**Kick-off: suction-side automatic pool cleaner for above-ground pools**

Our customer sells pool equipment online to owners who now vacuum by hand. They want a cleaner that goes in the water, runs off the pool pump and needs no attention. Plan for 20,000 a year. Factory cost should stay under $28 without hose, for a shelf price near $130.

**Pool.** Flat floor, coved edge, vinyl liner, 1.2 m of chlorinated water, full sun. The pump's suction is the only power: 57 l/min at no more than 0.3 bar below ambient. The cleaner must travel by itself, turn away from walls and not wind up its hose.

**Debris.** Anything up to 12 mm that reaches the suction inlet must pass through to the hose. If leaves block the floor inlet, the liner must not be drawn up.

**Hose.** The customer's existing 9.1 m string of push-fit sections. The cuff has a 38 mm bore, is 42 mm deep and goes on without a clamp.

**Handling.** People will drag it by the hose and lift it by whatever edge they can reach. Allow for a 100 N pull at the hose connection and 25 N at any outer edge. Waterways must stand 1 bar of suction.

**Shipping and returns.** It ships assembled, less hose, in a carton of 800 x 600 x 450 mm inside. Dry mass with the first hose section is at most 2.2 kg. The packed carton must survive a 0.8 m drop with nothing loose inside. Most returns in this category are for "stopped moving", so an owner must be able to reach and clear the working parts without tools.

Layout, materials, processes and suppliers are open. Please come back with a layout and a verdict on each point above.

## Design

**What 57 litres a minute has to do**

The flow is 0.95 l/s. It must move the cleaner, lift dirt and hold the foot down, and a 12 mm object must pass from the inlet to the hose. The structural cases are a 100 N pull at the hose, 25 N at an outer edge and 1 bar of suction in the waterways.

**Moving without wheels**

A water turbine driving wheels is the obvious choice. In a 28 mm passage with 12 mm left clear, its vanes can reach only 16 mm across, so much of the water goes past them. It also needs shafts, gears and wheels, all of which wear in sand and cost money.

The other way is to stop moving water and use the knock. With a single tube, each beat has to stop the whole hose. At 34 mm bore, 9.1 m of hose holds 8.3 kg of water at about 1.05 m/s, or 8.7 N s, and that shock also reaches the pump.

Two tubes that shut in turn keep the hose flowing. Each is 355 mm long with a 28 mm bore and holds 0.22 kg at 1.54 m/s, so a beat gives 0.34 N s. Tubes of 200 mm would give only 0.19 N s. One loose flapper does the switching, which suits the price and leaves one part to clear.

**Tubes at 44 degrees**

The knock acts along the tubes, so 0.34 x cos 44° = 0.24 N s pushes along the floor. At 60° that falls to 0.17 N s, and the height reaches about 598 mm of the 600 allowed. At 30° the length grows to about 770 mm and the hose joint moves 80 mm further from the foot. At 44° the cleaner is about 715 mm long and 535 mm high.

**A valve with no pin**

The flapper is a 25° TPU wedge, 90 mm long and 38 mm wide. Its 4 mm nose radius rocks in a 4.5 mm recess between the two passages, so there is no pin or bearing hole to fill with sand. It swings 13° between seats moulded into the head.

Each seat has a window 70 mm long and 27 mm wide. At 0.1 bar the flapper is held shut by 19 N at a 47 mm lever, or 0.89 N m. The jet from the inlet plate has to pull it off again. That plate has a 54 x 19 mm opening, of which the flapper leaves 13 or 15 mm free. Through 13 x 19 mm the water runs at 3.8 m/s. With a discharge coefficient of 0.6 this costs about 0.21 bar, the largest loss in the cleaner. I estimate about 15 beats a second, to be tested.

**Holding the floor, sparing the liner**

A soft TPU pad, 132 mm across, stands on three ridges. Between them run three channels 13 mm wide and 12.5 mm high, leading to a 60 mm mouth. About two thirds of the flow should come this way, at roughly 1.2 m/s, and hold the pad down with an estimated 10 N.

If leaves close the channels, the mouth must not pull at the liner. Side ports in the head therefore feed a 24 x 20 mm relief hole in the inlet plate's base. A round 20 mm hole would be too small: full flow through its 314 mm² is 3.0 m/s; with a coefficient of 0.6, as at the valve, that takes 12.7 kPa, and the two side ports add about 1.6 kPa. The liner lies under 1.2 m of water, or 11.8 kPa, so it would lift. The larger hole, with its 6 mm corners, has 450 mm²: 2.1 m/s and 6.2 kPa, or 7.8 kPa with the ports. With the channels open, a third of the flow then takes 7.8 / 9 = 0.87 kPa this way, close to the 0.9 kPa that the channels take at 1.2 m/s with a coefficient of 0.9 for their flared mouths, so their two thirds and the estimated 10 N should stand; the split is to be measured.

**A soft disc that turns by itself**

The carton allows 450 mm of width, and the disc takes 406 mm. It is 80 Shore A TPU, 3.2 mm thick, so it can follow the coving. Thirty long and thirty short pleats hang below it and hold the sheet off the floor. It runs on the foot's neck with 0.8 mm of radial play, in a groove 1 mm wider than its thickness, so the body can turn while the disc drags.

**Weight in water**

Trapped air would have to be paid for in steel: each 100 cm³ needs about 115 g of ballast. So the collar, sleeve and weight box have small openings through which they flood and drain as the cleaner is turned about, which keeps the mass down. The ballast is a 22 x 22 x 67 mm bar of 316 stainless, 0.26 kg, low on the head's belly. About 117 cm³ of closed-cell foam between the upper ends of the tubes lifts 1.15 N, less its own weight, and helps to hold up the far end.

I estimate 2.6 N of flooded weight, acting within 20 mm of the foot's axis; the pad stands out to 64 mm.

**Hose joint and walls**

The hose pushes 38 mm onto a tapered spigot with two barbs of 39.6 and 39.4 mm. The spigot's flange turns on a UHMW polyethylene washer under a union nut, with 0.5 mm of end play. At 0.2 bar, suction over the 47 mm washer gives 35 N; with friction of 0.2 at 20 mm radius, turning takes 0.14 N m. A hose bent 100 mm off the axis does that with 1.4 N from the side.

A free-running polypropylene wheel, 312 mm over its corners, meets the wall before the tubes do. It sits between the nut and a separate cuff stop. Without the stop, the wheel could slide up and rub on the soft cuff. The stop is bonded to the spigot's shoulder; otherwise only the hose cuff would keep it and the wheel on the spigot, and the hose isn't fitted in the carton.

**Processes at 20,000 a year**

This volume pays for moulds. Most of the rigid parts are injection-moulded ASA, for sunlight. The head is two bonded shells, because its branching waterways can't be cored in one piece. The nut and wheel are UV-stabilised polypropylene.

The tubes are an exception. Moulded 355 mm long with 0.6° of draft, the bore would change by 7.4 mm from end to end. Sawn 32 x 2 mm PVC pipe has a constant bore, needs no mould and serves the cost aim. The swivel washer is punched from 1.5 mm sheet. The hose leader and one 2.9 x 13 mm stainless screw are bought. There are no cables.

**Assembly and clearing a jam**

1. Bond the head shells, foot, tubes and collar.
2. Drop in the flapper, slide in the inlet plate, fit the disc and stretch the pad over the foot's bead.
3. Bond on the weight box, bed the ballast in adhesive, slide the lid's toes under the collar and drive the screw.
4. Add the sleeve, foam, socket plate and manifold.
5. Fit the washer, spigot, nut and wheel, and bond the cuff stop to the spigot.
6. For the carton, wedge the flapper with a tagged foam strip. The owner pulls it out and pushes on the hose.

To clear a jam, the owner peels off the pad and draws out the inlet plate, and the flapper follows. The bonded head can't be opened.

**Check against the brief**

- **57 l/min within 0.3 bar:** to be tested; the valve opening alone takes about 0.21 bar. The channels, tubes and 9.1 m hose must share the other 0.09 bar; their losses have to be summed before release, and the 19 mm opening widened if they don't fit.
- **12 mm debris:** met from the pad to the hose; the tightest places are 12.5 mm under the foot and 13 mm past the flapper on its seat. The disc's rim is only 8.7 mm above the floor, so larger pieces must first lift the soft edge.
- **Liner with blocked inlet:** to be tested over a liner before release; the relief hole and ports take about 7.8 kPa against 11.8 kPa, where a 20 mm hole would take about 14.3 kPa.
- **Travel, turning at walls, hose winding:** to be tested.
- **Hose fit:** met, 38 mm engaged in a 42 mm cuff, no clamp.
- **100 N pull:** to be tested, with the cuff's grip and the pad's hold on the disc as the doubtful points; if either slips, the barbs or the foot's bead must grow.
- **25 N at an edge:** to be tested. One spoke of the wheel alone would see about 75 MPa, so at least three must share the load through the rim and brace ring. That share is still to be calculated, and the spokes thickened if it falls short. A pull at the disc's rim comes on the pad's bead, whose hold isn't shown yet either.
- **1 bar suction:** the tubes see 0.8 MPa; the bending of the head's broad walls and the manifold's 2.2 mm ones is to be worked out, then tested.
- **Carton:** met, about 715 x 535 x 406 mm in 800 x 600 x 450 mm.
- **Mass:** met on an estimate of 1.88 kg with the leader hose, against 2.2 kg.
- **0.8 m drop, nothing loose:** to be tested. The bonded cuff stop keeps the wheel on the spigot. If the cleaner stops within 8 mm, at 100 times gravity, the 115 g wheel pulls on the bond's 106 mm² with 113 N, or about 1.1 MPa. The ballast pulls on its adhesive with 255 N, or 0.53 MPa over its 22 x 22 mm end, and the grade must be chosen for that. Only the pad's 0.8 mm bead retains the disc and inlet plate, so a card fitment must press on the pad. The flapper is loose by design; until the owner pulls it out, a 16 mm foam strip, pushed through the mouth into the 13 mm above the flapper, wedges it on the lower seat. The strip has a tag that shows beyond the disc. Card fitments take up the 85, 65 and 44 mm that the cleaner leaves free in the carton.
- **Access without tools:** met in the layout; the hand force to peel off the pad is to be tested.
- **Chlorine and sun:** materials chosen for it, down to the swivel washer, which is UHMW polyethylene because chlorine attacks acetal; the TPU must still be specified as a polyether grade, since polyester ones hydrolyse; ageing to be tested.
- **Cost:** not costed, so the $28 isn't shown; parts, moulds and assembly have to be priced at 20,000 a year. The pinless valve, the pipe and the single screw serve it.

One trade-off remains: the cleaner stands upright only under water. On the deck it leans over onto its disc.

The model shows the cleaner in use, without the foam strip and the card fitments.

design.py (build123d, millimetres) builds the pieces and their assembly, and ends with product, the parts list, where each made piece names the folder of its shop programs. Its other words: bodies: what moves as one, the first standing still; joins: how the copies of a body hold; joints: a tree, each at 0 in the pose drawn; holds_by: the pair that keeps a setting, or hand, or load; stops: copies that meet at the end of a range; order: each copy with the way it comes from, and how far; show: about six seconds of the product at work; yearly: how many are made in a year; spec: the ratings, loads, sizes and flows of such a product; lead: screwed in along its way. Part 1 of 2:

FILE: design.py
"""Twin-tube suction cleaner for above-ground pools, driven by a flapper valve."""
from functools import cache
from math import cos, degrees, radians, sin, tan

from build123d import *


# ---- Frames. "Along" runs up the tubes from where their middle line crosses the foot's axis.
LEAN, AXIS_HEIGHT = 44, 33
TUBE_FRAME = Pos(0, 0, AXIS_HEIGHT) * Rot(0, 90 - LEAN, 0)  # z along, x toward the belly
ALONG = Vector(cos(radians(LEAN)), 0, sin(radians(LEAN)))
TO_BELLY = Vector(ALONG.Z, 0, -ALONG.X)
SIDE = Plane(origin=(0, 0, AXIS_HEIGHT), x_dir=ALONG, z_dir=(0, -1, 0))  # x along, y toward the back
WALL, DRAFT, DEEP_DRAFT = 2.5, 0.6, 1
GLUE_GAP, RUN_GAP, LEAD_IN = 0.1, 0.3, 0.5

# ---- Disc
DISC_TIP_R, DISC_RIM_R, DISC_FLAT_R = 203, 186, 66
DISC_TOP, DISC_RIM_TOP, PLEAT_TIP_TOP = 20, 10.5, 1.4
DISC_T, DISC_HOLE_R = 3.2, 51.5
DISC_LIP_T, DISC_LIP_W = 1.8, 14  # the sheet thins toward its rim
PLEAT_PAIRS, PLEAT_PHASE, PLEAT_START_R = 30, 8, 126
PLEAT_KEEL, PLEAT_FLARE, PLEAT_WALL = 4.2, 13, 1.6  # width of the keel, lean of the flanks, wall
SHORT_PLEAT_BOTTOM = 0.5

# ---- Foot and pad
FLANGE_R, FLANGE_T, GROOVE_PLAY = 71.5, 3, 0.5
FLANGE_BOTTOM = DISC_TOP + GROOVE_PLAY
FLANGE_TOP = FLANGE_BOTTOM + FLANGE_T
HEAD_BASE, HEAD_BASE_R, GATE_FLAT = FLANGE_TOP - 1, 54, 1.6  # the head stands in a recess
BLEND_W, BLEND_H, BLEND_GAP = 5, 1.1, 64  # the flange rises into the head, but for a gap under the heel
NECK_R, NECK_BOTTOM = 50.7, 12.5
BEAD_H, BEAD_LEAD, BEAD_LAND, BEAD_BACK = 0.8, 1.3, 0.3, 0.6  # the pad is stretched over this bead
DOWEL_X, DOWEL_D = 60, 4  # clocks the head on the foot
PAD_TOP = DISC_TOP - DISC_T - GROOVE_PLAY
PAD_R, PAD_T, PAD_STRETCH, MOUTH_R = 66, 3, 0.5, 30
CHANNELS, CHANNEL_W, CHANNEL_FLARE = 3, 13, 10  # they are open from the floor up to the foot
RIDGE_T, RIDGE_DRAFT, RIDGE_EDGE = 2.8, 3, 1

# ---- Tubes: 32 x 2 PVC pipe
TUBE_D, TUBE_WALL, TUBE_OFFSET = 32, 2, 25.5
TUBE_START, TUBE_LENGTH = 129, 355  # the ends in their sockets
TUBE_PLACES = [(-TUBE_OFFSET, 0), (TUBE_OFFSET, 0)]
# All four ends lie in plain solvent-cement sockets for 32 mm pipe; those in the head have the 22 mm of ISO 727.
SOCKET_R, BORE_R = TUBE_D / 2 + GLUE_GAP, TUBE_D / 2 - TUBE_WALL
VENT_D, VENT_AT = 3, 8.4  # a notch beside each tube floods and drains the collar and the sleeve

# ---- Head: two shells
KNEE, WAIST, COLLAR_START, HEAD_END = 26, 110, 144, 152
HEEL, HEEL_FLOOR = 27, FLANGE_TOP + 0.6  # the barrel's lower end: along, and above the floor
HOOD_STEP, THROAT_STEP, THROAT_STEP_DEPTH = 31, -27, 1.2
# along, middle toward the back, half height, half width
BARREL = [(-50, -28, 57.5, 35), (KNEE, 0, 57.5, 30.5), (WAIST, 0, 44.4, 29), (COLLAR_START, 0, 44, 28.6), (HEAD_END + 1, 0, 43, 27.6)]
# height, front, rear, half width
THROAT = [(21, -56.5, 56.5, 57), (30, -52.5, 50.5, 49), (40, -45.5, 46.5, 41.5), (55, -35, 49.5, 33.5), (70, -25.5, 60, 29.5), (84, -14, 74, 26)]
HEAD_WALL, THROAT_WALL = 3, 3.5  # the throat's is measured level through its slope
OVAL = [(1, 0), (1, 1), (0.55, 1.1), (-0.55, 1.1), (-1, 1), (-1, 0)]  # control points of half a full oval
SPINE_H, KEEL_H, SPINE_HALF, KEEL_START = 2, 1, 2, 50
TONGUE_W, TONGUE_H = 1.2, 0.8
PORT_CORNERS, PORT_R = [(-4.5, 29.3), (16, 29.3), (2.5, 41)], 4.5
HOOD_ROOM = [(-40, 20), (-12, 26), (2, HOOD_STEP + WALL)]  # where the hood opens into the throat
HEAD_DEPTH = 60  # deeper than either half
SOCKET_WALL, POCKET_RIM, POCKET_HALF = 1.6, 1.8, 34  # the pocket round the tube sockets

# ---- Flapper valve
FLAPPER_LENGTH, FLAPPER_WIDTH, FLAPPER_WEDGE, NOSE_R = 90, 38, 25, 4
CHEEK_T, WEB_T, WEB_WAVE, FLAPPER_END_T = 5.5, 5.5, 1.6, 6
DIMPLE_D, DIMPLE_DEPTH, DIMPLE_PITCH = 9.5, 2, 14
PIVOT, SWING, SIDE_PLAY, END_GAP = 107.5, 13, 0.7, 0.5
FLAPPER_R = FLAPPER_LENGTH - NOSE_R
CHAMBER_HALF = FLAPPER_WIDTH / 2 + SIDE_PLAY
RECESS_R = NOSE_R + RUN_GAP + FLAPPER_WIDTH / 2 * tan(radians(DRAFT))
SEAT_ANGLE = (FLAPPER_WEDGE + SWING) / 2 - degrees(RUN_GAP / FLAPPER_R)
WINDOW_FROM, WINDOW_TO, WINDOW_HALF = 31, PIVOT - 10, 13.5
SEAT_T, SHOULDER_T, GUIDE_T = 3.2, 1.5, 1.6
INLET_FRONT, INLET_REAR, INLET_HALF, INLET_CORNER, INLET_PLAY = -6.2, 44.3, 22.4, 6, 0.2
INLET_TOP = HEEL - 0.25  # along; suction seats the plate on the head's heel
ORIFICE, ORIFICE_OFFSET, ORIFICE_CORNER = (54, 19), 1, 3  # the flapper's end uncovers 13 above it or 15 below
RELIEF, RELIEF_X = (20, 24), -18  # the side ports' only way to the valve

# ---- Collar
COLLAR_LENGTH, COLLAR_WALL = 24, 2.2
CREASE_AT, CREASE_R, CREASE_DEPTH = 28.5, 3, 0.5

# ---- Weight box
BOX_START, BOX_HALF, BOX_EDGE, BOX_CROWN, BOX_CORNER = 72, 22, 81, 84, 2
LID_H, LID_EDGE, LID_BOSS_AT, LID_BOSS_D, LID_BOSS_H = 10, 1.8, 89, 9.5, 12
LID_PILOT_D, LID_HOLE_D, RIB_T = 2.3, 3.2, 1.3
LID_EAR_NECK, LID_RIB_PITCH = 8, 12
TOE_T, TOE_W, TOE_PITCH, TOE_SLIDE = 2.3, 8, 14, 3  # the lid's toes slide in under the collar's rim
BALLAST_SIDE, BALLAST_LENGTH, BALLAST_AT, BALLAST_PLAY = 22, 67, 66.3, 0.4
FLOOD_HOLE, FLOOD_HOLE_D = (73.5, 14.5), 4

# ---- Float sleeve, socket plate and manifold
SLEEVE_START, SLEEVE_LENGTH, SLEEVE_WALL = 399, 64, 2
SLEEVE_END_R, SLEEVE_TAPER = 20, 1.3
SLEEVE_BULGE = 15  # the round middle's radius is this much larger than the ends'
SLEEVE_END = SLEEVE_START + SLEEVE_LENGTH
PLATE_T, PLATE_PROUD, PLATE_LIP = 2.5, 0.6, 2.5
FLOAT_HALF, FLOAT_LENGTH = 24.5, SLEEVE_LENGTH - WALL - PLATE_LIP - 0.1
MANIFOLD_START, MANIFOLD_WALL = SLEEVE_END + PLATE_T, 2.2
MANIFOLD_SKIRT, MANIFOLD_FUNNEL, MANIFOLD_NECK, MANIFOLD_NECK_R, NECK_BLEND = 24.5, 43, 8, 26.5, 15
LUG_LENGTH, LUG_H, LUG_T = 19, 9, 3

# ---- Swivel
NUT_START = MANIFOLD_START + MANIFOLD_SKIRT + MANIFOLD_FUNNEL + MANIFOLD_NECK
NUT_H, NUT_R, NUT_LUG_R, NUT_LUGS, NUT_LUG_W = 14, 28, 33, 4, 28
NUT_LUG_WALL = 2
THREAD_D, THREAD_PITCH, THREAD_LENGTH, THREAD_TURNS = 50, 3, 7, 1.5
THREAD_DEPTH, THREAD_ROOT_W, THREAD_CREST_W, THREAD_PLAY = 0.95, 2, 0.8, 0.2
THREAD_START, NUT_THREAD_TURN = 1.3, 135  # the neck's thread above its shoulder, and the nut's turned from it
THREAD_ROOT_R = THREAD_D / 2 - THREAD_DEPTH
NIB_R, NIB_H, NOTCHES, NOTCH_STEP = 4, 0.8, 5, 12  # the detent that keeps the nut from shaking loose
WASHER_D, WASHER_BORE, WASHER_T, SWIVEL_BORE, END_PLAY = 47, 33, 1.5, 34, 0.5
# The spigot takes the push cuff of a standard 38 mm (1.5 inch) pool hose, without a clamp: its taper stretches the cuff by 2%, its barbs by 4%.
SPIGOT_FLANGE_D, SPIGOT_FLANGE_T, SPIGOT_ROOT_D, SPIGOT_TIP_D, SPIGOT_LENGTH = 47, 2.5, 39.3, 38.4, 58.5
BARBS, BARB_H, BARB_LENGTH = (38, 50), 0.4, 4
JOURNAL_D = 41.8  # nut and deflector turn on it, and its shoulder carries the cuff stop
SPIGOT_START = NUT_START + THREAD_LENGTH + WASHER_T

# ---- Deflector
DEFLECTOR_START, DEFLECTOR_R, DEFLECTOR_T = NUT_START + NUT_H + 0.5, 156, 8
DEFLECTOR_SIDES, DEFLECTOR_CORNER, RIM_W, RIM_WEB_W, RIM_WEB_T = 8, 40, 4, 10, 2.4
SPOKE_W, SPOKE_H, BRACE_R = 4.4, 7.8, 80
HUB_R, HUB_BORE_R = 25.5, JOURNAL_D / 2 + RUN_GAP
STOP_START, STOP_D = DEFLECTOR_START + DEFLECTOR_T + RUN_GAP, 42.5
STOP_BORE, STOP_FLANGE_D, STOP_FLANGE_T = 39.9, 47, 1.5

# ---- Hose: only the leader of a 9.1 m string of push-fit sections; the others and the skimmer fitting are left out
CUFF_START, CUFF_LENGTH, CUFF_MOUTH_D, CUFF_D = 570, 50, 45.5, 50
CUFF_BORE, CUFF_DEPTH = 38, 42
HOSE_D, HOSE_ROOT_D, HOSE_PITCH, HOSE_RINGS = 45, 40.5, 5, 51
HOSE_BORE, MALE_CUFF_LENGTH = 34, 38
HOSE_PATH = [(0, 50), (-3, 75), (-9, 135), (-8.5, 212), (-1.5, 281), (6, 320)]  # toward the belly, along


def along(distance, belly=0):
    """A place on the tubes' middle line, or beside it."""
    return TUBE_FRAME * Pos(belly, 0, distance)


def slope(depth, draft=DRAFT):
    return depth * tan(radians(draft))


def prism(plane, corners, depth, radius=0, taper=DRAFT):
    """A drafted prism on a polygon, toward the plane's normal."""
    with BuildPart() as body:
        with BuildSketch(plane) as outline:
            make_face(Wire.make_polygon(corners).edges())
            if radius:
                fillet(outline.vertices(), radius)
        extrude(amount=depth, dir=plane.z_dir, taper=taper)
    return body.part


def turned(profile):
    """A body of revolution about z, from (radius, height) corners."""
    with BuildPart() as body:
        with BuildSketch(Plane.XZ):
            make_face(Wire.make_polygon(profile).edges())
        revolve(axis=Axis.Z)
    return body.part


def post(diameter, height):
    """A drafted round boss or pin, standing on the origin."""
    return Solid.make_cone(diameter / 2, diameter / 2 - slope(height, DEEP_DRAFT), height)


# ================================================================ Disc
def disc_top(r):
    """The height of the sheet, which droops from the hub to the rim."""
    return DISC_TOP + (DISC_RIM_TOP - DISC_TOP) * (r - DISC_FLAT_R) / (DISC_RIM_R - DISC_FLAT_R)


def pleat(bottom, keel, start, end):
    """A V-shaped wedge along x. Its keel runs from the sheet's underside down through the point bottom."""
    root = disc_top(PLEAT_START_R) - DISC_T + 0.5
    with BuildPart() as wedge:
        for r in (start, end):
            low = root + (bottom[1] - root) * (r - PLEAT_START_R) / (bottom[0] - PLEAT_START_R)
            top = keel / 2 + (DISC_TOP + 3 - low) * tan(radians(PLEAT_FLARE))
            with BuildSketch(Plane.YZ.offset(r)):
                Polygon((-keel / 2, low), (keel / 2, low), (top, DISC_TOP + 3), (-top, DISC_TOP + 3), align=None)
        loft(ruled=True)
    return wedge.part


def pleat_ring(long, short):
    """Long and short pleats in turn, all round the disc."""
    step = 360 / PLEAT_PAIRS
    return [Rot(0, 0, PLEAT_PHASE + step * (k + half)) * one for k in range(PLEAT_PAIRS) for half, one in ((0, long), (0.5, short))]


PLEAT_KEELS = [(DISC_TIP_R, 0), (DISC_RIM_R, SHORT_PLEAT_BOTTOM)]


@cache
def pleat_slots():
    """The open folds inside the pleats."""
    return pleat_ring(*[Pos(0, 0, PLEAT_WALL) * pleat(keel, PLEAT_KEEL - 1.6 * PLEAT_WALL, PLEAT_START_R + PLEAT_WALL, keel[0] + 1) for keel in PLEAT_KEELS])


def under_disc():
    """All that lies under the disc's top, and under the slope from its rim to the pleats' tips."""
    return turned([(0, DISC_TOP), (DISC_FLAT_R, DISC_TOP), (DISC_RIM_R, DISC_RIM_TOP), (DISC_TIP_R, PLEAT_TIP_TOP), (DISC_TIP_R - 1, -DISC_TOP), (0, -DISC_TOP)])


@cache
def disc_blank():
    """The sheet with its pleats still solid."""
    under, lip = DISC_TOP - DISC_T, DISC_RIM_R - DISC_LIP_W
    pleats = [pleat(keel, PLEAT_KEEL, PLEAT_START_R, end) & under_disc() for keel, end in zip(PLEAT_KEELS, (DISC_TIP_R + 1, DISC_RIM_R - 0.3))]
    with BuildPart() as disc:
        with BuildSketch(Plane.XZ):
            Polygon((DISC_HOLE_R, under), (DISC_FLAT_R, under), (lip, disc_top(lip) - DISC_T), (DISC_RIM_R - 0.1, DISC_RIM_TOP - DISC_LIP_T),
                    (DISC_RIM_R, DISC_RIM_TOP), (DISC_FLAT_R, DISC_TOP), (DISC_HOLE_R, DISC_TOP), align=None)
        revolve(axis=Axis.Z)
        add(pleat_ring(*pleats))
    return disc.part


@cache
def make_disc():
    with BuildPart() as disc:
        add(disc_blank())
        add(pleat_slots(), mode=Mode.SUBTRACT)
    return disc.part


# ================================================================ Foot
def neck_bead(r):
    """The corners of the bead on a neck of radius r, from its crest up its steep back."""
    crest = NECK_BOTTOM + BEAD_LEAD
    return [(r + BEAD_H, crest), (r + BEAD_H, crest + BEAD_LAND), (r, crest + BEAD_LAND + BEAD_BACK)]


@cache
def make_foot():
    bore, floor_top, rim = NECK_R - WALL, NECK_BOTTOM + WALL, HEAD_BASE_R + 0.5
    with BuildPart() as blend:
        with BuildSketch(Plane.XZ):
            with BuildLine():
                crest = Polyline((rim + BLEND_W, FLANGE_TOP), (rim, FLANGE_TOP), (rim + 0.1, FLANGE_TOP + BLEND_H), (rim + 0.6, FLANGE_TOP + BLEND_H))
                SagittaArc(crest @ 0, crest @ 1, BLEND_H / 6)
            make_face()
        revolve(axis=Axis.Z)
        with BuildSketch(Plane.XY.offset(FLANGE_TOP)):
            Rectangle(FLANGE_R, BLEND_GAP, align=(Align.MIN, Align.CENTER))
        extrude(amount=WALL, taper=-45, mode=Mode.SUBTRACT)
    # The recess's floor rises to both sides with the draft of the head's shells, so that their rim lies on it all round
    with BuildPart() as recess:
        with BuildSketch(Plane.YZ):
            Polygon((0, HEAD_BASE), (rim, HEAD_BASE + slope(rim)), (rim, FLANGE_TOP), (-rim, FLANGE_TOP), (-rim, HEAD_BASE + slope(rim)), align=None)
        extrude(amount=FLANGE_R, both=True)
        add(turned([(0, HEAD_BASE), (HEAD_BASE_R + GLUE_GAP, HEAD_BASE), (rim, FLANGE_TOP), (0, FLANGE_TOP)]), mode=Mode.INTERSECT)
    with BuildPart() as foot:
        # Flange with the head's recess, and the neck that the disc turns on and the pad is stretched over
        add(turned([(0, NECK_BOTTOM), (NECK_R - 0.2, NECK_BOTTOM), *neck_bead(NECK_R), (NECK_R, FLANGE_BOTTOM),
                    (FLANGE_R, FLANGE_BOTTOM + slope(FLANGE_R - NECK_R)), (FLANGE_R - 0.1, FLANGE_TOP),
                    (bore + 0.1, FLANGE_TOP), (bore, floor_top), (0, floor_top)]))
        fillet(foot.edges().filter_by(GeomType.CIRCLE).group_by(Axis.Z)[-1].sort_by(SortBy.RADIUS)[-1], 1.8)
        add(recess.part, mode=Mode.SUBTRACT)
        add(blend.part)
        # The flapper goes in through this opening, and the inlet plate's base then fills it
        with BuildSketch(Plane.XY.offset(NECK_BOTTOM)):
            RectangleRounded(2 * (INLET_REAR + INLET_PLAY), 2 * (INLET_HALF + INLET_PLAY), INLET_CORNER + INLET_PLAY)
        extrude(amount=WALL, mode=Mode.SUBTRACT)
        chamfer(foot.faces().sort_by(Axis.Z)[0].inner_wires()[0].edges(), RUN_GAP)
        with Locations((DOWEL_X, 0, FLANGE_TOP)):
            add(post(DOWEL_D, HEEL_FLOOR + WALL - FLANGE_TOP))
        chamfer(foot.edges().group_by(Axis.Z)[-1], LEAD_IN)
    return foot.part


def pad_sector(inset, inner_r):
    """The floor's area between two channels, less inset; its outer corners flare the channels' mouths."""
    with BuildSketch() as ring:
        Circle(PAD_R - LEAD_IN - inset)
        Circle(inner_r, mode=Mode.SUBTRACT)
        with PolarLocations(0, CHANNELS):
            Rectangle(PAD_R, CHANNEL_W + 2 * inset, align=(Align.MIN, Align.CENTER), mode=Mode.SUBTRACT)
    with BuildSketch() as sector:
        add(ring.faces().sort_by_distance((PAD_R, PAD_R, 0))[0])
        fillet(sector.vertices().sort_by_distance((0, 0, 0))[-2:], CHANNEL_FLARE - inset)
    return sector.sketch


@cache
def make_foot_pad():
    """Stretched over the foot's bead and peeled off by hand."""
    grip, roof = NECK_R - PAD_STRETCH, NECK_BOTTOM - PAD_T
    with BuildPart() as hollow:
        extrude(pad_sector(RIDGE_T + slope(NECK_BOTTOM, RIDGE_DRAFT), MOUTH_R - PAD_T), amount=NECK_BOTTOM, dir=(0, 0, 1), taper=RIDGE_DRAFT)
        add(turned([(0, roof), (grip + PAD_T, roof), (grip + PAD_T + 1, NECK_BOTTOM), (0, NECK_BOTTOM)]), mode=Mode.SUBTRACT)
    with BuildPart() as ridge:
        extrude(Pos(0, 0, NECK_BOTTOM) * pad_sector(0, MOUTH_R), amount=NECK_BOTTOM, dir=(0, 0, -1), taper=RIDGE_DRAFT)
        add(hollow.part, mode=Mode.SUBTRACT)
        fillet(ridge.edges().group_by(Axis.Z)[0], RIDGE_EDGE)
    with BuildPart() as pad:
        add(turned([(grip + BEAD_H, NECK_BOTTOM), (PAD_R - 0.1, NECK_BOTTOM), (PAD_R, PAD_TOP), (grip + BEAD_H + 0.2, PAD_TOP),
                    (grip, PAD_TOP - BEAD_LEAD), *neck_bead(grip)[:0:-1]]))
        with PolarLocations(0, CHANNELS):
            add(ridge.part)
    return pad.part


# ================================================================ Head
def oval(at, middle, height, width, half=False):
    """A full oval across the tubes, or its right half."""
    sides = [Edge.make_bezier(*[(way * height * u - middle, -way * width * v, at) for u, v in OVAL]) for way in (1, -1)]
    return Face(Wire([sides[0], Edge.make_line(sides[0] @ 1, sides[0] @ 0) if half else sides[1]]))


@cache
def barrel(inset=0, half=True):
    """The barrel and the hood before it, in the tubes' frame."""
    with BuildPart() as body:
        loft([oval(at, middle, height - inset, width - inset, half) for at, middle, height, width in BARREL], ruled=True)
    return body.part


def barrel_height(at):
    (a, _, high_a, _), (b, _, high_b, _) = next(pair for pair in zip(BARREL, BARREL[1:]) if at <= pair[1][0])
    return high_a + (high_b - high_a) * (at - a) / (b - a)


@cache
def throat(inset=0):
    """The right half of the trumpet that rises from the foot into the barrel."""
    with BuildPart() as body:
        for height, front, rear, width in THROAT:
            with BuildSketch(Plane.XY.offset(height)):
                with BuildLine():
                    arc = EllipticalCenterArc(((front + rear) / 2, 0), (rear - front) / 2 - inset, width - inset, start_angle=180, arc_size=180)
                    Line(arc @ 1, arc @ 0)
                make_face()
        loft()
        Cylinder(HEAD_BASE_R - 0.8 * inset, 4 * THROAT[-1][0], rotation=(0, 0, 90), mode=Mode.INTERSECT)
    return body.part


def level(at, height):
    """The point of the side view that lies so far along and so high above the floor."""
    return at, (height - AXIS_HEIGHT - at * ALONG.Z) / ALONG.X


def seam_strip(side, inner, outer, start, end):
    """A strip along the barrel's back (side 1) or belly (-1), between two heights above its skin."""
    stations = (start, WAIST, end)
    return [(at, side * (barrel_height(at) + inner)) for at in stations] + [(at, side * (barrel_height(at) + outer)) for at in stations[::-1]]


def seam_tongues(play=0):
    """The tongues on the right half, or with play, the room that they take in the left."""
    strips = []
    for side, rib, start in ((1, SPINE_H, KNEE), (-1, KEEL_H, KEEL_START)):
        middle, half = (rib - HEAD_WALL) / 2, TONGUE_W / 2 + play
        outline = seam_strip(side, middle - half, middle + half, start + 5 - play, COLLAR_START - 4 + play)
        strips.append(prism(SIDE.offset(-TONGUE_H - 2 * play), outline, TONGUE_H + 2 * play, taper=0))
    return strips


@cache
def head_skin():
    """The right half of the head, solid."""
    far, nose = 70, BARREL[0][0] + 8
    # A shallow step runs along the throat, just before the heel
    with BuildPart() as cheek_step:
        toe = (HEEL_FLOOR - AXIS_HEIGHT - THROAT_STEP * ALONG.X) / ALONG.Z
        add(prism(SIDE, [(toe, THROAT_STEP), (HEEL + 12, THROAT_STEP), level(HEEL + 12, HEEL_FLOOR)], HEAD_DEPTH))
        add(throat(THROAT_STEP_DEPTH), mode=Mode.SUBTRACT)
    with BuildPart() as trumpet:
        add(throat())
        add(cheek_step.part, mode=Mode.SUBTRACT)
        # The base rim has a small flat in front for the gate
        base = [(-far, HEAD_BASE + (far + GATE_FLAT - HEAD_BASE_R) / tan(radians(LEAN))), (GATE_FLAT - HEAD_BASE_R, HEAD_BASE), (far, HEAD_BASE)]
        add(prism(Plane.XZ, [*base, (far, 2 * far), (-far, 2 * far)], HEAD_DEPTH), mode=Mode.INTERSECT)
    with BuildPart() as skin:
        # The barrel is cut off at the heel; above the step it runs on as the hood
        add(TUBE_FRAME * barrel())
        outline = [(nose, HOOD_STEP), (HEEL, HOOD_STEP), level(HEEL, HEEL_FLOOR), level(far, HEEL_FLOOR), (HEAD_END, -far), (HEAD_END, far), (nose, far)]
        add(prism(SIDE, outline, HEAD_DEPTH), mode=Mode.INTERSECT)
        add(trumpet.part)
        # Spine and keel carry the seam
        add(prism(SIDE, seam_strip(1, -1, SPINE_H, KNEE + 0.5, COLLAR_START - 0.3), SPINE_HALF, taper=3))
        add(prism(SIDE, seam_strip(-1, -1, KEEL_H, KEEL_START, COLLAR_START - 0.3), SPINE_HALF, taper=3))
    return skin.part


def seat_line(at, behind=0):
    """How far a valve seat, or a line behind it, stands from the middle."""
    return (RECESS_R + behind) / cos(radians(SEAT_ANGLE)) + (PIVOT - at) * tan(radians(SEAT_ANGLE))


def vee(start, depth):
    """The valve chamber: a wedge that ends in the recess for the flapper's nose."""
    touch = (PIVOT + RECESS_R * sin(radians(SEAT_ANGLE)), RECESS_R * cos(radians(SEAT_ANGLE)))
    with BuildPart() as wedge:
        with BuildSketch(SIDE):
            with BuildLine():
                Polyline(touch, (start, seat_line(start)), (start, -seat_line(start)), (touch[0], -touch[1]))
                ThreePointArc((touch[0], -touch[1]), (PIVOT + RECESS_R, 0), touch)
            make_face()
        extrude(amount=depth, dir=SIDE.z_dir, taper=DRAFT)
    return wedge.part


@cache
def head_hollow():
    """The waterways of the right half. All sizes."""
    far, floor, shoulder = 66, HEEL + WALL, TUBE_START - SHOULDER_T
    apex, rib = PIVOT + RECESS_R + WALL, WALL / 2
    passage = [(PIVOT + 2, seat_line(PIVOT + 2, SEAT_T)), (apex, RECESS_R - 1), (apex + 1, rib), (shoulder, rib), (shoulder, far)]
    with BuildPart() as chamber:
        add(vee(floor, 40))
        # A rib down the middle of each side guides the flapper
        with BuildSketch(SIDE.offset(CHAMBER_HALF)):
            with Locations((PIVOT / 2, 0)):
                Rectangle(2 * PIVOT, GUIDE_T)
        extrude(amount=40, taper=-1, mode=Mode.SUBTRACT)
    with BuildPart() as rooms:
        add(chamber.part)
        # The passages behind the seats lead to the upper and the lower tube
        add(prism(SIDE, [(floor, far), (floor, seat_line(floor, SEAT_T)), *passage], 40, 1))
        heel = [(far, -far), level(far - 14, HEEL_FLOOR + WALL), level(floor, HEEL_FLOOR + WALL), (floor, -seat_line(floor, SEAT_T))]
        add(prism(SIDE, [*heel, *[(at, -up) for at, up in passage]], 40, 1))
        # Cored out under the hood
        add(prism(SIDE, [*HOOD_ROOM, (HEEL, HOOD_STEP + WALL), (HEEL, far), (HOOD_ROOM[0][0], far)], 40))
        add(TUBE_FRAME * barrel(HEAD_WALL), mode=Mode.INTERSECT)
    with BuildPart() as intake:
        add(throat(THROAT_WALL))
        add(inlet_duct(-RUN_GAP))
        add(prism(SIDE, [(-far, -far), (HEEL, -far), (HEEL, far), (-far, far)], HEAD_DEPTH), mode=Mode.INTERSECT)
    with BuildPart() as hollow:
        add(rooms.part)
        add(intake.part)
        add(vee(HEEL - 2, CHAMBER_HALF))
        # A window in each seat leaves a shoulder for the flapper's cheek
        window = [(at, side * seat_line(at, SEAT_T + 2)) for side, at in ((1, WINDOW_FROM), (-1, WINDOW_FROM), (-1, WINDOW_TO), (1, WINDOW_TO))]
        add(prism(SIDE, window, WINDOW_HALF, taper=2))
        # Side port, tube sockets and the notch for the foot's dowel
        with BuildSketch(Plane.XZ):
            Polygon(*PORT_CORNERS, align=None)
            offset(amount=PORT_R + slope(HEAD_DEPTH))
        extrude(amount=HEAD_DEPTH, taper=DRAFT)
        with Locations([along(0, belly) for belly, _ in TUBE_PLACES]):
            add(turned([(0, shoulder - 1), (BORE_R, shoulder - 1), (BORE_R, TUBE_START), (SOCKET_R, TUBE_START), (SOCKET_R, HEAD_END - 1),
                        (SOCKET_R + 0.4, HEAD_END + 0.5), (0, HEAD_END + 0.5)]))
        with Locations((DOWEL_X, 0, HEEL_FLOOR + 1)):
            Cylinder(DOWEL_D / 2 + GLUE_GAP, 2 * WALL)
    return hollow.part


@cache
def socket_pocket(end=HEAD_END + 1):
    """Cores the right half out round the tube sockets, which stay whole."""
    floor, (last, _, height, width) = TUBE_START - SHOULDER_T + WALL, BARREL[-1]
    with BuildPart() as pocket:
        loft([oval(at, 0, height - POCKET_RIM + slope(at - last), width - POCKET_RIM + slope(at - last), True) for at in (floor, end)], ruled=True)
        with BuildSketch(Plane.XY.offset(floor)):
            Rectangle(2 * POCKET_HALF, 2 * HEAD_DEPTH)
        extrude(amount=end - floor, taper=-DRAFT, mode=Mode.INTERSECT)
        with Locations([(x, y, floor) for x, y in TUBE_PLACES]):
            Cone(*[SOCKET_R + SOCKET_WALL + slope(last - at) for at in (floor, end)], end - floor, align=(Align.CENTER, Align.CENTER, Align.MIN), mode=Mode.SUBTRACT)
    return TUBE_FRAME * pocket.part


@cache
def head_shell():
    with BuildPart() as shell:
        add(head_skin())
        add(head_hollow(), mode=Mode.SUBTRACT)
        add(socket_pocket(), mode=Mode.SUBTRACT)
    return shell.part


@cache
def make_head_right():
    with BuildPart() as half:
        add(head_shell())
        add(seam_tongues())
    return half.part


@cache
def make_head_left():
    with BuildPart() as half:
        add(head_shell())
        mirror(about=Plane.XZ, mode=Mode.REPLACE)
        add(seam_tongues(GLUE_GAP), mode=Mode.SUBTRACT)
    return half.part


# ================================================================ Valve
def flapper_pocket(side):
    """The hollow in one face of the flapper, down to its wavy web."""
    end, half = FLAPPER_R - FLAPPER_END_T + slope(30), FLAPPER_WIDTH / 2 - CHEEK_T
    wave = [(end * k / 6, side * WEB_T / 2 + WEB_WAVE * (0, 0, 0, 1, -1, 1, 0)[k]) for k in range(7)]
    with BuildPart() as pocket:
        with BuildSketch(Plane.XZ):
            with BuildLine():
                Spline(*wave)
                Polyline(wave[-1], (end, side * 30), (0, side * 30), wave[0])
            make_face()
        extrude(amount=FLAPPER_WIDTH, both=True)
        outline = [(2, -half - 0.3), (end, -half - 0.3), (end, half + 0.3), (2, half + 0.3)]
        add(prism(Plane(origin=(0, 0, side * 30), x_dir=(1, 0, 0), z_dir=(0, 0, -side)), outline, 35, 3), mode=Mode.INTERSECT)
    return pocket.part


@cache
def make_flapper():
    """A loose wedge that rocks on its nose, at the origin. All sizes."""
    half, angle = FLAPPER_WIDTH / 2, radians(FLAPPER_WEDGE / 2)
    face = (FLAPPER_R ** 2 - NOSE_R ** 2) ** 0.5
    nose = (-NOSE_R * sin(angle), NOSE_R * cos(angle))
    corner = (nose[0] + face * cos(angle), nose[1] + face * sin(angle))
    ball = ((DIMPLE_D / 2) ** 2 + DIMPLE_DEPTH ** 2) / (2 * DIMPLE_DEPTH)
    with BuildPart() as flapper:
        with BuildSketch(Plane.XZ):
            with BuildLine():
                Line(nose, corner)
                ThreePointArc(corner, (FLAPPER_R, 0), (corner[0], -corner[1]))
                Line((corner[0], -corner[1]), (nose[0], -nose[1]))
                ThreePointArc((nose[0], -nose[1]), (-NOSE_R, 0), nose)
            make_face()
        extrude(amount=half + 1, both=True)
        with BuildSketch(Plane.YZ):
            Polygon((half, 0), (half - slope(30), 30), (slope(30) - half, 30), (-half, 0), (slope(30) - half, -30), (half - slope(30), -30), align=None)
        extrude(amount=FLAPPER_LENGTH, both=True, mode=Mode.INTERSECT)
        add([flapper_pocket(1), flapper_pocket(-1)], mode=Mode.SUBTRACT)
        # Six dimples in the end help it to start
        with Locations([Rot(0, degrees(row * DIMPLE_PITCH / FLAPPER_R), 0) * Pos(FLAPPER_R + ball - DIMPLE_DEPTH, y, 0)
                        for row in (-1, 0, 1) for y in (-DIMPLE_PITCH / 2, DIMPLE_PITCH / 2)]):
            Sphere(ball, mode=Mode.SUBTRACT)
    return flapper.part


def below(at):
    """All that lies short of a station along the tubes."""
    return along(at) * Solid.make_box(400, 400, 200, Plane(origin=(-200, -200, -200)))


def inlet_duct(inset, taper=DRAFT):
    with BuildPart() as duct:
        with BuildSketch(Plane.XY.offset(NECK_BOTTOM)):
            with Locations(((INLET_FRONT + INLET_REAR) / 2, 0)):
                RectangleRounded(INLET_REAR - INLET_FRONT - 2 * inset, 2 * (INLET_HALF - inset), INLET_CORNER - inset)
        extrude(amount=80, taper=taper)
    return duct.part


def flapper_sweep(radius, half):
    """A drum about the flapper's nose, with this half width at its rim."""
    hub = half + slope(radius, 3)
    return along(PIVOT) * Rot(90, 0, 0) * turned([(0, -hub), (radius, -half), (radius, half), (0, hub)])


@cache
def inlet_room():
    """The inside of the duct, up to the dished plate."""
    with BuildPart() as room:
        add(inlet_duct(WALL, DEEP_DRAFT) & below(INLET_TOP - WALL))
        add(flapper_sweep(FLAPPER_R + END_GAP + WALL, INLET_HALF), mode=Mode.SUBTRACT)
    return room.part


@cache
def inlet_orifice():
    with BuildPart() as orifice:
        with BuildSketch(Plane(along(INLET_TOP, ORIFICE_OFFSET))):
            RectangleRounded(*ORIFICE, ORIFICE_CORNER)
        extrude(amount=-INLET_TOP)
        add(inlet_duct(WALL, DEEP_DRAFT), mode=Mode.INTERSECT)
    return orifice.part


@cache
def make_inlet_plate():
    """A closed duct from the mouth to a plate that laps the head's heel and keeps the flapper in. The plate is dished to
    the flapper's swing, with an even gap, so that the water passes through what the flapper leaves open of the orifice;
    the jet from there draws the flapper toward the open tube. All sizes."""
    with BuildPart() as inlet:
        add(inlet_duct(0) & below(INLET_TOP))
        # The base shuts the foot; when leaves stop the channels, its relief hole keeps the flapper beating and the liner out of the mouth
        with BuildSketch(Plane.XY.offset(NECK_BOTTOM)):
            RectangleRounded(2 * INLET_REAR, 2 * INLET_HALF, INLET_CORNER)
        extrude(amount=WALL, taper=DRAFT)
        with BuildSketch(Plane.XY.offset(NECK_BOTTOM)):
            with Locations((RELIEF_X, 0)):
                RectangleRounded(*RELIEF, INLET_CORNER)
        extrude(amount=WALL, mode=Mode.SUBTRACT)
        add(flapper_sweep(FLAPPER_R + END_GAP, CHAMBER_HALF), mode=Mode.SUBTRACT)
        add(inlet_room(), mode=Mode.SUBTRACT)
        add(inlet_orifice(), mode=Mode.SUBTRACT)
    return inlet.part


# ================================================================ Collar and tubes
def collar_cone(outset, start, end):
    """The head's tapered end carried on, and grown by outset; z = 0 at the collar's lower edge."""
    (_, _, height, width), (last, _, last_height, _) = BARREL[-2:]
    taper = (height - last_height) / (last - COLLAR_START)
    with BuildPart() as cone:
        loft([oval(z, 0, height + outset - taper * z, width + outset - taper * z) for z in (start, end)], ruled=True)
    return cone.part


@cache
def collar_crease():
    """A shallow flute along the collar's flank, in line with the sleeve's crease."""
    guide = collar_cone(GLUE_GAP + COLLAR_WALL + CREASE_R - CREASE_DEPTH, -2, COLLAR_LENGTH + 2)
    start, end = (guide.find_intersection_points(Axis((CREASE_AT, -HEAD_DEPTH, z), (0, 1, 0)))[0][0] for z in (-1, COLLAR_LENGTH + 1))
    return Solid.make_cylinder(CREASE_R, (end - start).length, Plane(origin=start, z_dir=end - start))


def vents(z):
    """The two notches in a wall that lies on z."""
    return [Pos(side * VENT_AT, 0, z) * Solid.make_cylinder(VENT_D / 2, WALL) for side in (-1, 1)]


@cache
def make_collar():
    roof, stop = COLLAR_LENGTH - WALL, HEAD_END - COLLAR_START
    with BuildPart() as room:
        add(collar_cone(GLUE_GAP, 0, roof))
        fillet(room.edges().group_by(Axis.Z)[-1], 0.8)
        # A cross rib stops on the head's end
        with BuildSketch(Plane.XY.offset(stop)):
            Rectangle(RIB_T, 80)
        extrude(amount=COLLAR_LENGTH, taper=-DRAFT, mode=Mode.SUBTRACT)
    with BuildPart() as collar:
        add(collar_cone(GLUE_GAP + COLLAR_WALL, 0, COLLAR_LENGTH))
        fillet(collar.edges().group_by(Axis.Z)[-1], 0.8)
        add(room.part, mode=Mode.SUBTRACT)
        with Locations([(x, y, COLLAR_LENGTH) for x, y in TUBE_PLACES]):
            CounterSinkHole(SOCKET_R, SOCKET_R + 0.3, 2 * WALL, 90)
        add(vents(roof), mode=Mode.SUBTRACT)
        with PolarLocations(0, 2):
            add([collar_crease(), collar_crease().mirror(Plane.XZ)], mode=Mode.SUBTRACT)
    return collar.part


@cache
def make_tube():
    with BuildPart() as tube:
        with BuildSketch():
            Circle(TUBE_D / 2)
            Circle(BORE_R, mode=Mode.SUBTRACT)
        extrude(amount=TUBE_LENGTH)
    return tube.part


# ================================================================ Weight box, in the tubes' frame
def box_outline(at, inset):
    """The box's section: flat sides and a crowned underside; the head's belly cuts its fourth side."""
    half, edge = BOX_HALF - inset, BOX_EDGE - inset
    with BuildSketch(Plane.XY.offset(at)) as outline:
        with BuildLine():
            Polyline((edge, half), (20, half), (20, -half), (edge, -half))
            ThreePointArc((edge, -half), (BOX_CROWN - inset, 0), (edge, half))
        make_face()
        fillet(outline.vertices().group_by(Axis.X)[-1], BOX_CORNER)
    return outline.sketch


def box_body(inset, start, end):
    """Box and lid are widest where they meet."""
    with BuildPart() as body:
        loft([box_outline(at, inset + slope(abs(at - COLLAR_START), DEEP_DRAFT)) for at in (start, end)], ruled=True)
    return body.part


def lid_lug(way, height, neck):
    """The round boss on the box (way -1), or the lid's ear that lies on it."""
    with BuildPart() as lug:
        with BuildSketch(Plane.XY.offset(COLLAR_START)):
            with Locations((LID_BOSS_AT, 0)):
                Circle(LID_BOSS_D / 2)
                Rectangle(LID_BOSS_AT - BOX_CROWN + 1.2, neck, align=(Align.MAX, Align.CENTER))
        extrude(amount=way * height, taper=DRAFT)
    return lug.part


@cache
def box_pocket():
    """The ballast's room, with four ribs that hold it.."""
    floor, grip = BOX_START + WALL, BALLAST_SIDE / 2 + 0.2
    with BuildPart() as pocket:
        add(box_body(WALL, floor, COLLAR_START))
        fillet(pocket.edges().group_by(Axis.Z)[0], 0.6)
        add(barrel(-WALL, False), mode=Mode.SUBTRACT)
        with BuildSketch(Plane.XY.offset(floor)):
            with Locations((BALLAST_AT, 0)):
                with PolarLocations(grip, 4):
                    Rectangle(16, RIB_T + 2 * slope(50), align=(Align.MIN, Align.CENTER))
        extrude(amount=50, taper=DRAFT, mode=Mode.SUBTRACT)
    return pocket.part


@cache
def box_skin():
    # A groove locates the box on the head's keel
    with BuildPart() as groove:
        with BuildSketch(Plane.XZ):
            Polygon(*[(-up, at) for at, up in seam_strip(-1, -2, KEEL_H + GLUE_GAP, BOX_START - 1, COLLAR_START)], align=None)
        extrude(amount=2 * SPINE_HALF, both=True)
        with BuildSketch(Plane.XY.offset(COLLAR_START)):
            Rectangle(2 * BOX_EDGE, 2 * (SPINE_HALF + GLUE_GAP))
        extrude(amount=BOX_START - 1 - COLLAR_START, taper=-DRAFT, mode=Mode.INTERSECT)
    with BuildPart() as skin:
        add(box_body(0, BOX_START, COLLAR_START))
        add(barrel(-GLUE_GAP, False), mode=Mode.SUBTRACT)
        add(groove.part, mode=Mode.SUBTRACT)
        add(lid_lug(-1, LID_BOSS_H, LID_BOSS_D / 2))
    return skin.part


@cache
def box_openings():
    """The lid screw's pilot hole, the notch for the lid's toes, and the hole that floods and drains the box.."""
    with BuildPart() as openings:
        with Locations((LID_BOSS_AT, 0, COLLAR_START)):
            add(turned([(0, 0), (LID_PILOT_D / 2 + 0.3, 0), (LID_PILOT_D / 2, -0.3), (LID_PILOT_D / 2 - 0.1, -LID_BOSS_H), (0, -LID_BOSS_H)]))
        with BuildSketch(Plane.XY.offset(COLLAR_START)):
            Rectangle(BALLAST_AT, TOE_PITCH + TOE_W + 1, align=(Align.MIN, Align.CENTER))
        extrude(amount=-TOE_T - 2 * RUN_GAP, taper=3)
        with Locations((*FLOOD_HOLE, BOX_START)):
            Cylinder(FLOOD_HOLE_D / 2, WALL, align=(Align.CENTER, Align.CENTER, Align.MIN))
        add(box_skin(), mode=Mode.INTERSECT)
    return openings.part


@cache
def make_weight_box():
    with BuildPart() as box:
        add(box_skin())
        add(box_pocket(), mode=Mode.SUBTRACT)
        add(box_openings(), mode=Mode.SUBTRACT)
    return box.part


def lid_body(inset):
    """The lid as a solid, or what lies inset within it; its hollow side clears the collar."""
    _, _, height, width = BARREL[-2]
    grow = COLLAR_WALL + RUN_GAP + inset
    with BuildPart() as body:
        add(box_body(inset, COLLAR_START, COLLAR_START + LID_H - inset))
        fillet(body.edges().group_by(Axis.Z)[-1], max(LID_EDGE - inset, 0.6))
        loft([oval(COLLAR_START + z, 0, height + grow + slope(2 * z), width + grow + slope(2 * z)) for z in (-1, LID_H + 1)], ruled=True, mode=Mode.SUBTRACT)
    return body.part


def lid_toes(inner, outer, low, high):
    """Two pads that lie between two distances from the head's skin, and two depths under the lid's rim."""
    _, _, height, width = BARREL[-2]
    with BuildPart() as toes:
        with BuildSketch(Plane.XY.offset(COLLAR_START - low)):
            with GridLocations(0, TOE_PITCH, 1, 2):
                Rectangle(BALLAST_AT, TOE_W, align=(Align.MIN, Align.CENTER))
            add(oval(0, 0, height + outer, width + outer), mode=Mode.INTERSECT)
            add(oval(0, 0, height + inner, width + inner), mode=Mode.SUBTRACT)
        extrude(amount=low - high, dir=(0, 0, 1))
    return toes.part


@cache
def make_box_lid():
    roof, ballast_top = COLLAR_START + LID_H - WALL, BOX_START + WALL + BALLAST_LENGTH
    ribs, rim = [(BALLAST_AT + side * LID_RIB_PITCH / 2, 0) for side in (-1, 1)], COLLAR_WALL + RUN_GAP
    with BuildPart() as lid:
        add(lid_body(0))
        add(lid_lug(1, WALL, LID_EAR_NECK))
        add(lid_body(WALL), mode=Mode.SUBTRACT)
        # Two ribs enter the box and secure the ballast
        with BuildSketch(Plane.XY.offset(roof)):
            with Locations(ribs):
                Rectangle(RIB_T + 0.3, 2 * (BOX_HALF - WALL) + 1)
        extrude(amount=COLLAR_START - roof, taper=DRAFT)
        with BuildSketch(Plane.XY.offset(COLLAR_START)):
            with Locations(ribs):
                Rectangle(RIB_T, 2 * (BOX_HALF - WALL - RUN_GAP))
        extrude(amount=ballast_top + BALLAST_PLAY - COLLAR_START, taper=3)
        # The toes hold down the side opposite the screw
        add(lid_toes(rim + 0.1, rim + WALL - 0.1, TOE_T + RUN_GAP, 0))
        add(lid_toes(RUN_GAP, rim + 1, TOE_T + RUN_GAP, RUN_GAP))
        with Locations((LID_BOSS_AT, 0, COLLAR_START + WALL)):
            Hole(LID_HOLE_D / 2, WALL)
    return lid.part


@cache
def make_ballast():
    """Square stainless bar, since the box floods. It is bedded in polyurethane adhesive on the box's floor and ribs, so that
    the knocks can't throw it against the lid.."""
    with BuildPart() as bar:
        Box(BALLAST_SIDE, BALLAST_SIDE, BALLAST_LENGTH, align=(Align.CENTER, Align.CENTER, Align.MIN))
    return bar.part


# ================================================================ Float sleeve and manifold
def twin(at, radius):
    """The section round both tubes: a round middle, with a round end over each tube."""
    middle = radius + SLEEVE_BULGE
    x = (middle ** 2 - radius ** 2 + TUBE_OFFSET ** 2) / (2 * TUBE_OFFSET)
    y = (middle ** 2 - x ** 2) ** 0.5
    arcs = [[(way * u, way * v, at) for u, v in arc] for way in (1, -1)
            for arc in (((x, -y), (TUBE_OFFSET + radius, 0), (x, y)), ((x, y), (0, middle), (-x, y)))]
    return Face(Wire([Edge.make_three_point_arc(*arc) for arc in arcs]))


def twin_body(start, start_r, end, end_r):
    with BuildPart() as body:
        loft([twin(start, start_r), twin(end, end_r)], ruled=True)
    return body.part


def sleeve_radius(z):
    return SLEEVE_END_R - SLEEVE_TAPER * (1 - z / SLEEVE_LENGTH)


def sleeve_body(inset, start, end=SLEEVE_LENGTH):
    return twin_body(start, sleeve_radius(start) - inset, end, sleeve_radius(end) - inset)


@cache
def make_float_sleeve():
    with BuildPart() as room:
        add(sleeve_body(SLEEVE_WALL, WALL))
        chamfer(room.edges().group_by(Axis.Z)[0], 0.5)
    with BuildPart() as sleeve:
        add(sleeve_body(0, 0))
        chamfer(sleeve.edges().group_by(Axis.Z)[0], 1)
        add(room.part, mode=Mode.SUBTRACT)
        with Locations([Pos(x, y) * Rot(180, 0, 0) for x, y in TUBE_PLACES]):
            CounterSinkHole(SOCKET_R, SOCKET_R + 0.3, WALL, 90)
        add(vents(0), mode=Mode.SUBTRACT)
    return sleeve.part


@cache
def make_float_core():
    """Closed-cell foam between the tubes."""
    top = WALL + FLOAT_LENGTH
    ease = FLOAT_LENGTH * tan(radians(1))
    with BuildPart() as core:
        add(sleeve_body(SLEEVE_WALL + 0.2, WALL, top))
        with BuildSketch(Plane.XY.offset(top)):
            Rectangle(2 * FLOAT_HALF, 80)
        extrude(amount=-FLOAT_LENGTH, taper=1, mode=Mode.INTERSECT)
        with Locations([(x, y, WALL) for x, y in TUBE_PLACES]):
            Cone(SOCKET_R + 0.1 + ease, SOCKET_R + 0.1, FLOAT_LENGTH, align=(Align.CENTER, Align.CENTER, Align.MIN), mode=Mode.SUBTRACT)
    return core.part


SOCKET_DEPTH = TUBE_START + TUBE_LENGTH - SLEEVE_END


def socket_bore():
    return turned([(0, -PLATE_LIP), (SOCKET_R + 0.5, -PLATE_LIP), (SOCKET_R + 0.15, 0), (SOCKET_R - 0.05, SOCKET_DEPTH), (BORE_R, SOCKET_DEPTH),
                   (BORE_R, SOCKET_DEPTH + SHOULDER_T), (0, SOCKET_DEPTH + SHOULDER_T)])


@cache
def make_socket_plate():
    """Shuts the float sleeve and carries the upper tube sockets."""
    socket, lip = SLEEVE_END_R - MANIFOLD_WALL - GLUE_GAP, SLEEVE_END_R - SLEEVE_WALL - GLUE_GAP
    with BuildPart() as plate:
        add(twin_body(0, SLEEVE_END_R + PLATE_PROUD, PLATE_T, SLEEVE_END_R + PLATE_PROUD - 0.1))
        add(twin_body(-PLATE_LIP, lip - 0.2, 0, lip))
        add(twin_body(-PLATE_LIP, lip - 1.3, 0, lip - 1.8), mode=Mode.SUBTRACT)
        with Locations([(x, y, PLATE_T) for x, y in TUBE_PLACES]):
            add(post(2 * socket, SOCKET_DEPTH + SHOULDER_T - PLATE_T))
        chamfer(plate.edges().group_by(Axis.Z)[-1], LEAD_IN)
        with Locations(TUBE_PLACES):
            add(socket_bore(), mode=Mode.SUBTRACT)
    return plate.part


def funnel(inset):
    """From the section round both tubes to the round neck."""
    top, r, turn = MANIFOLD_SKIRT + MANIFOLD_FUNNEL, MANIFOLD_NECK_R - inset, 38
    spots = [(r * cos(radians(a)), r * sin(radians(a)), top) for a in (-turn, 0, turn, 90, 180 - turn, 180, 180 + turn, 270, -turn)]
    neck = Face(Wire([Edge.make_three_point_arc(*spots[k:k + 3]) for k in (0, 2, 4, 6)]))
    with BuildPart() as body:
        loft([twin(0, SLEEVE_END_R - inset), twin(MANIFOLD_SKIRT, SLEEVE_END_R - inset - slope(MANIFOLD_SKIRT, DEEP_DRAFT)), neck], ruled=True)
    return body.part


def thread_ridge(root, way):
    """A right-handed moulded thread that starts on +x and stands out from (way 1) or in from (-1) the radius root."""
    flank = (THREAD_ROOT_W - THREAD_CREST_W) / 2 / THREAD_DEPTH
    section = [(root + way * high, side * (THREAD_ROOT_W / 2 - flank * high)) for high, side in ((-0.1, -1), (THREAD_DEPTH - 0.05, -1), (THREAD_DEPTH, 1), (-0.1, 1))]
    with BuildPart() as ridge:
        with BuildLine():
            Helix(THREAD_PITCH, THREAD_PITCH * THREAD_TURNS, root)
        with BuildSketch(Plane.XZ):
            make_face(Wire.make_polygon(section).edges())
        sweep(is_frenet=True)
    return ridge.part


def nib(play=0):
    """A round rib in the first groove of the neck's thread, or with play, a notch for it in the nut's."""
    return Pos(NIB_R - NIB_H - THREAD_ROOT_R, 0, 0) * Solid.make_cylinder(NIB_R + play, THREAD_START + THREAD_PITCH / 2)

@cache
def manifold_room():
    neck, face = MANIFOLD_SKIRT + MANIFOLD_FUNNEL, NUT_START - MANIFOLD_START + THREAD_LENGTH
    with BuildPart() as room:
        add(funnel(MANIFOLD_WALL))
        add(turned([(0, neck), (MANIFOLD_NECK_R - MANIFOLD_WALL - 0.3, neck), (THREAD_ROOT_R - MANIFOLD_WALL, neck + MANIFOLD_NECK - 1),
                    (THREAD_ROOT_R - WALL, face - WALL),
                    (SWIVEL_BORE / 2 + 0.1, face - WALL), (SWIVEL_BORE / 2, face), (0, face)]))
    return room.part


@cache
def manifold_skin():
    neck, shoulder = MANIFOLD_SKIRT + MANIFOLD_FUNNEL, NUT_START - MANIFOLD_START
    face = shoulder + THREAD_LENGTH
    with BuildPart() as skin:
        add(funnel(0))
        add(turned([(0, neck), (MANIFOLD_NECK_R, neck), (MANIFOLD_NECK_R - 0.2, shoulder), (THREAD_ROOT_R, shoulder), (THREAD_ROOT_R, face), (0, face)]))
        fillet(skin.edges().filter_by_position(Axis.Z, neck - 0.1, neck + 0.1), NECK_BLEND)
        with Locations((0, 0, shoulder + THREAD_START)):
            add(thread_ridge(THREAD_ROOT_R, 1))
        with Locations((0, 0, shoulder)):
            add(nib())
        with BuildSketch():
            with Locations((TUBE_OFFSET + SLEEVE_END_R - 1, 0)):
                Rectangle(LUG_H + 1, LUG_T, align=(Align.MIN, Align.CENTER))
        extrude(amount=LUG_LENGTH, taper=DRAFT)
    return skin.part


@cache
def make_manifold():
    with BuildPart() as manifold:
        add(manifold_skin())
        add(manifold_room(), mode=Mode.SUBTRACT)
    return manifold.part


# ================================================================ Swivel
@cache
def make_swivel_washer():
    """Suction pulls the spigot down onto it.."""
    with BuildPart() as washer:
        with BuildSketch():
            Circle(WASHER_D / 2)
            Circle(WASHER_BORE / 2, mode=Mode.SUBTRACT)
        extrude(amount=WASHER_T)
    return washer.part


SHOULDER = STOP_START - SPIGOT_START


def spigot_radius(z):
    return (SPIGOT_ROOT_D + (SPIGOT_TIP_D - SPIGOT_ROOT_D) * (z - SHOULDER) / (SPIGOT_LENGTH - SHOULDER)) / 2


@cache
def make_hose_spigot():
    """A flange, the journal, and a stem whose taper and two barbs stretch a 38 mm cuff.."""
    bore, journal = SWIVEL_BORE / 2, JOURNAL_D / 2
    barbs = [(spigot_radius(at + z) + high, at + z) for at in BARBS for z, high in ((-BARB_H, 0), (0, BARB_H), (BARB_LENGTH, 0))]
    with BuildPart() as spigot:
        add(turned([(bore, 0), (SPIGOT_FLANGE_D / 2, 0), (SPIGOT_FLANGE_D / 2 - 0.1, SPIGOT_FLANGE_T), (journal, SPIGOT_FLANGE_T),
                    (journal - slope(SHOULDER - SPIGOT_FLANGE_T), SHOULDER), (SPIGOT_ROOT_D / 2, SHOULDER),
                    *barbs, (SPIGOT_TIP_D / 2, SPIGOT_LENGTH), (bore - slope(SPIGOT_LENGTH, DEEP_DRAFT), SPIGOT_LENGTH)]))
        chamfer(spigot.edges().group_by(Axis.Z)[-1].sort_by(SortBy.RADIUS)[-1], 1)
    return spigot.part


@cache
def make_cuff_stop():
    """Cemented to the spigot's shoulder, so that the deflector stays on without the hose. The cuff is pushed home against its neck, and the deflector runs free under its flange."""
    bore, length = STOP_BORE / 2, CUFF_START - STOP_START
    with BuildPart() as stop:
        add(turned([(bore, 0), (STOP_FLANGE_D / 2, 0), (STOP_FLANGE_D / 2, STOP_FLANGE_T), (STOP_D / 2 + slope(length, DEEP_DRAFT), STOP_FLANGE_T),
                    (STOP_D / 2, length), (bore - slope(length), length)]))
    return stop.part


NUT_ROOF = THREAD_LENGTH + WASHER_T + SPIGOT_FLANGE_T + END_PLAY


@cache
def make_swivel_nut():
    """Bottoms on the manifold's shoulder, which sets the spigot's end play. A shallow dish in its top clears the deflector's gate marks."""
    thread, seat, hole = THREAD_D / 2 + THREAD_PLAY, SPIGOT_FLANGE_D / 2 + RUN_GAP, JOURNAL_D / 2 + RUN_GAP
    with BuildPart() as nut:
        with BuildSketch():
            with PolarLocations(0, NUT_LUGS):
                Rectangle(NUT_LUG_R + 1, NUT_LUG_W, align=(Align.MIN, Align.CENTER))
            Circle(NUT_LUG_R, mode=Mode.INTERSECT)
        extrude(amount=NUT_H - 1, taper=1)
        # A slot through each lug leaves the threaded wall free to swell
        with BuildSketch(Plane.XY.offset(NUT_H)):
            with PolarLocations(0, NUT_LUGS):
                Rectangle(NUT_LUG_R, NUT_LUG_W - 2 * NUT_LUG_WALL, align=(Align.MIN, Align.CENTER))
            Circle(NUT_LUG_R - NUT_LUG_WALL, mode=Mode.INTERSECT)
        extrude(amount=-NUT_H, taper=DRAFT, mode=Mode.SUBTRACT)
        Cone(NUT_R, NUT_R - 0.25, NUT_H, align=(Align.CENTER, Align.CENTER, Align.MIN))
        add(turned([(0, 0), (thread + 0.08, 0), (thread - 0.05, THREAD_LENGTH), (seat + 0.1, THREAD_LENGTH + 1), (seat, NUT_ROOF),
                    (hole + 0.3, NUT_ROOF), (hole, NUT_ROOF + 0.3), (hole, NUT_H - RUN_GAP), (seat - 0.5, NUT_H - RUN_GAP), (seat, NUT_H), (0, NUT_H)]), mode=Mode.SUBTRACT)
        # Drawn tight: the ridge bears on the underside of the neck's thread
        under = (THREAD_ROOT_W + THREAD_CREST_W) / 2 - THREAD_PLAY * (THREAD_ROOT_W - THREAD_CREST_W) / (2 * THREAD_DEPTH) + 0.01
        with Locations(Pos(0, 0, THREAD_START + THREAD_PITCH * NUT_THREAD_TURN / 360 - under) * Rot(0, 0, NUT_THREAD_TURN)):
            add(thread_ridge(thread, -1))
        # In its last sixth of a turn the ridge clicks over the neck's nib
        with PolarLocations(0, NOTCHES, -NOTCH_STEP * (NOTCHES // 2), NOTCH_STEP * NOTCHES):
            add(nib(0.1), mode=Mode.SUBTRACT)
    return nut.part


@cache
def make_deflector():
    """A buoyant octagonal wheel; z = 0 is its middle plane."""
    half, bore = DEFLECTOR_T / 2, HUB_BORE_R
    corner = DEFLECTOR_R + DEFLECTOR_CORNER * (1 / cos(radians(180 / DEFLECTOR_SIDES)) - 1)
    with BuildSketch() as outline:
        RegularPolygon(corner, DEFLECTOR_SIDES)
        fillet(outline.vertices(), DEFLECTOR_CORNER)
    with BuildSketch() as opening:
        add(outline.sketch)
        offset(amount=-RIM_W)
    with BuildPart() as deflector:
        extrude(outline.sketch, amount=half, both=True)
        fillet(deflector.edges().group_by(Axis.Z)[0] + deflector.edges().group_by(Axis.Z)[-1], half - 0.5)
        extrude(opening.sketch, amount=half, both=True, taper=-2, mode=Mode.SUBTRACT)
        with BuildSketch():
            offset(outline.sketch, -RIM_W / 2)
            offset(outline.sketch, -RIM_W - RIM_WEB_W, mode=Mode.SUBTRACT)
        extrude(amount=RIM_WEB_T / 2, both=True)
        # Spokes run to the corners and the middles of the sides, and a ring braces them
        side = corner * cos(radians(180 / DEFLECTOR_SIDES))
        with BuildSketch():
            for reach, turn in ((DEFLECTOR_R, 0), (side, 180 / DEFLECTOR_SIDES)):
                with PolarLocations(HUB_R - 1, DEFLECTOR_SIDES, turn):
                    Rectangle(reach - HUB_R - RIM_W + 1.8, SPOKE_W, align=(Align.MIN, Align.CENTER))
        extrude(amount=SPOKE_H / 2, both=True, taper=2)
        ring = [(BRACE_R + way * (RIM_W / 2 - slope(abs(z), 2)), way * z) for way in (1, -1) for z in (-SPOKE_H / 2, 0, SPOKE_H / 2)]
        add(turned(ring))
        add(turned([(bore, -half), (HUB_R - 0.1, -half), (HUB_R, 0), (HUB_R - 0.1, half), (bore + LEAD_IN, half), (bore + slope(DEFLECTOR_T), half - LEAD_IN)]))
    return deflector.part
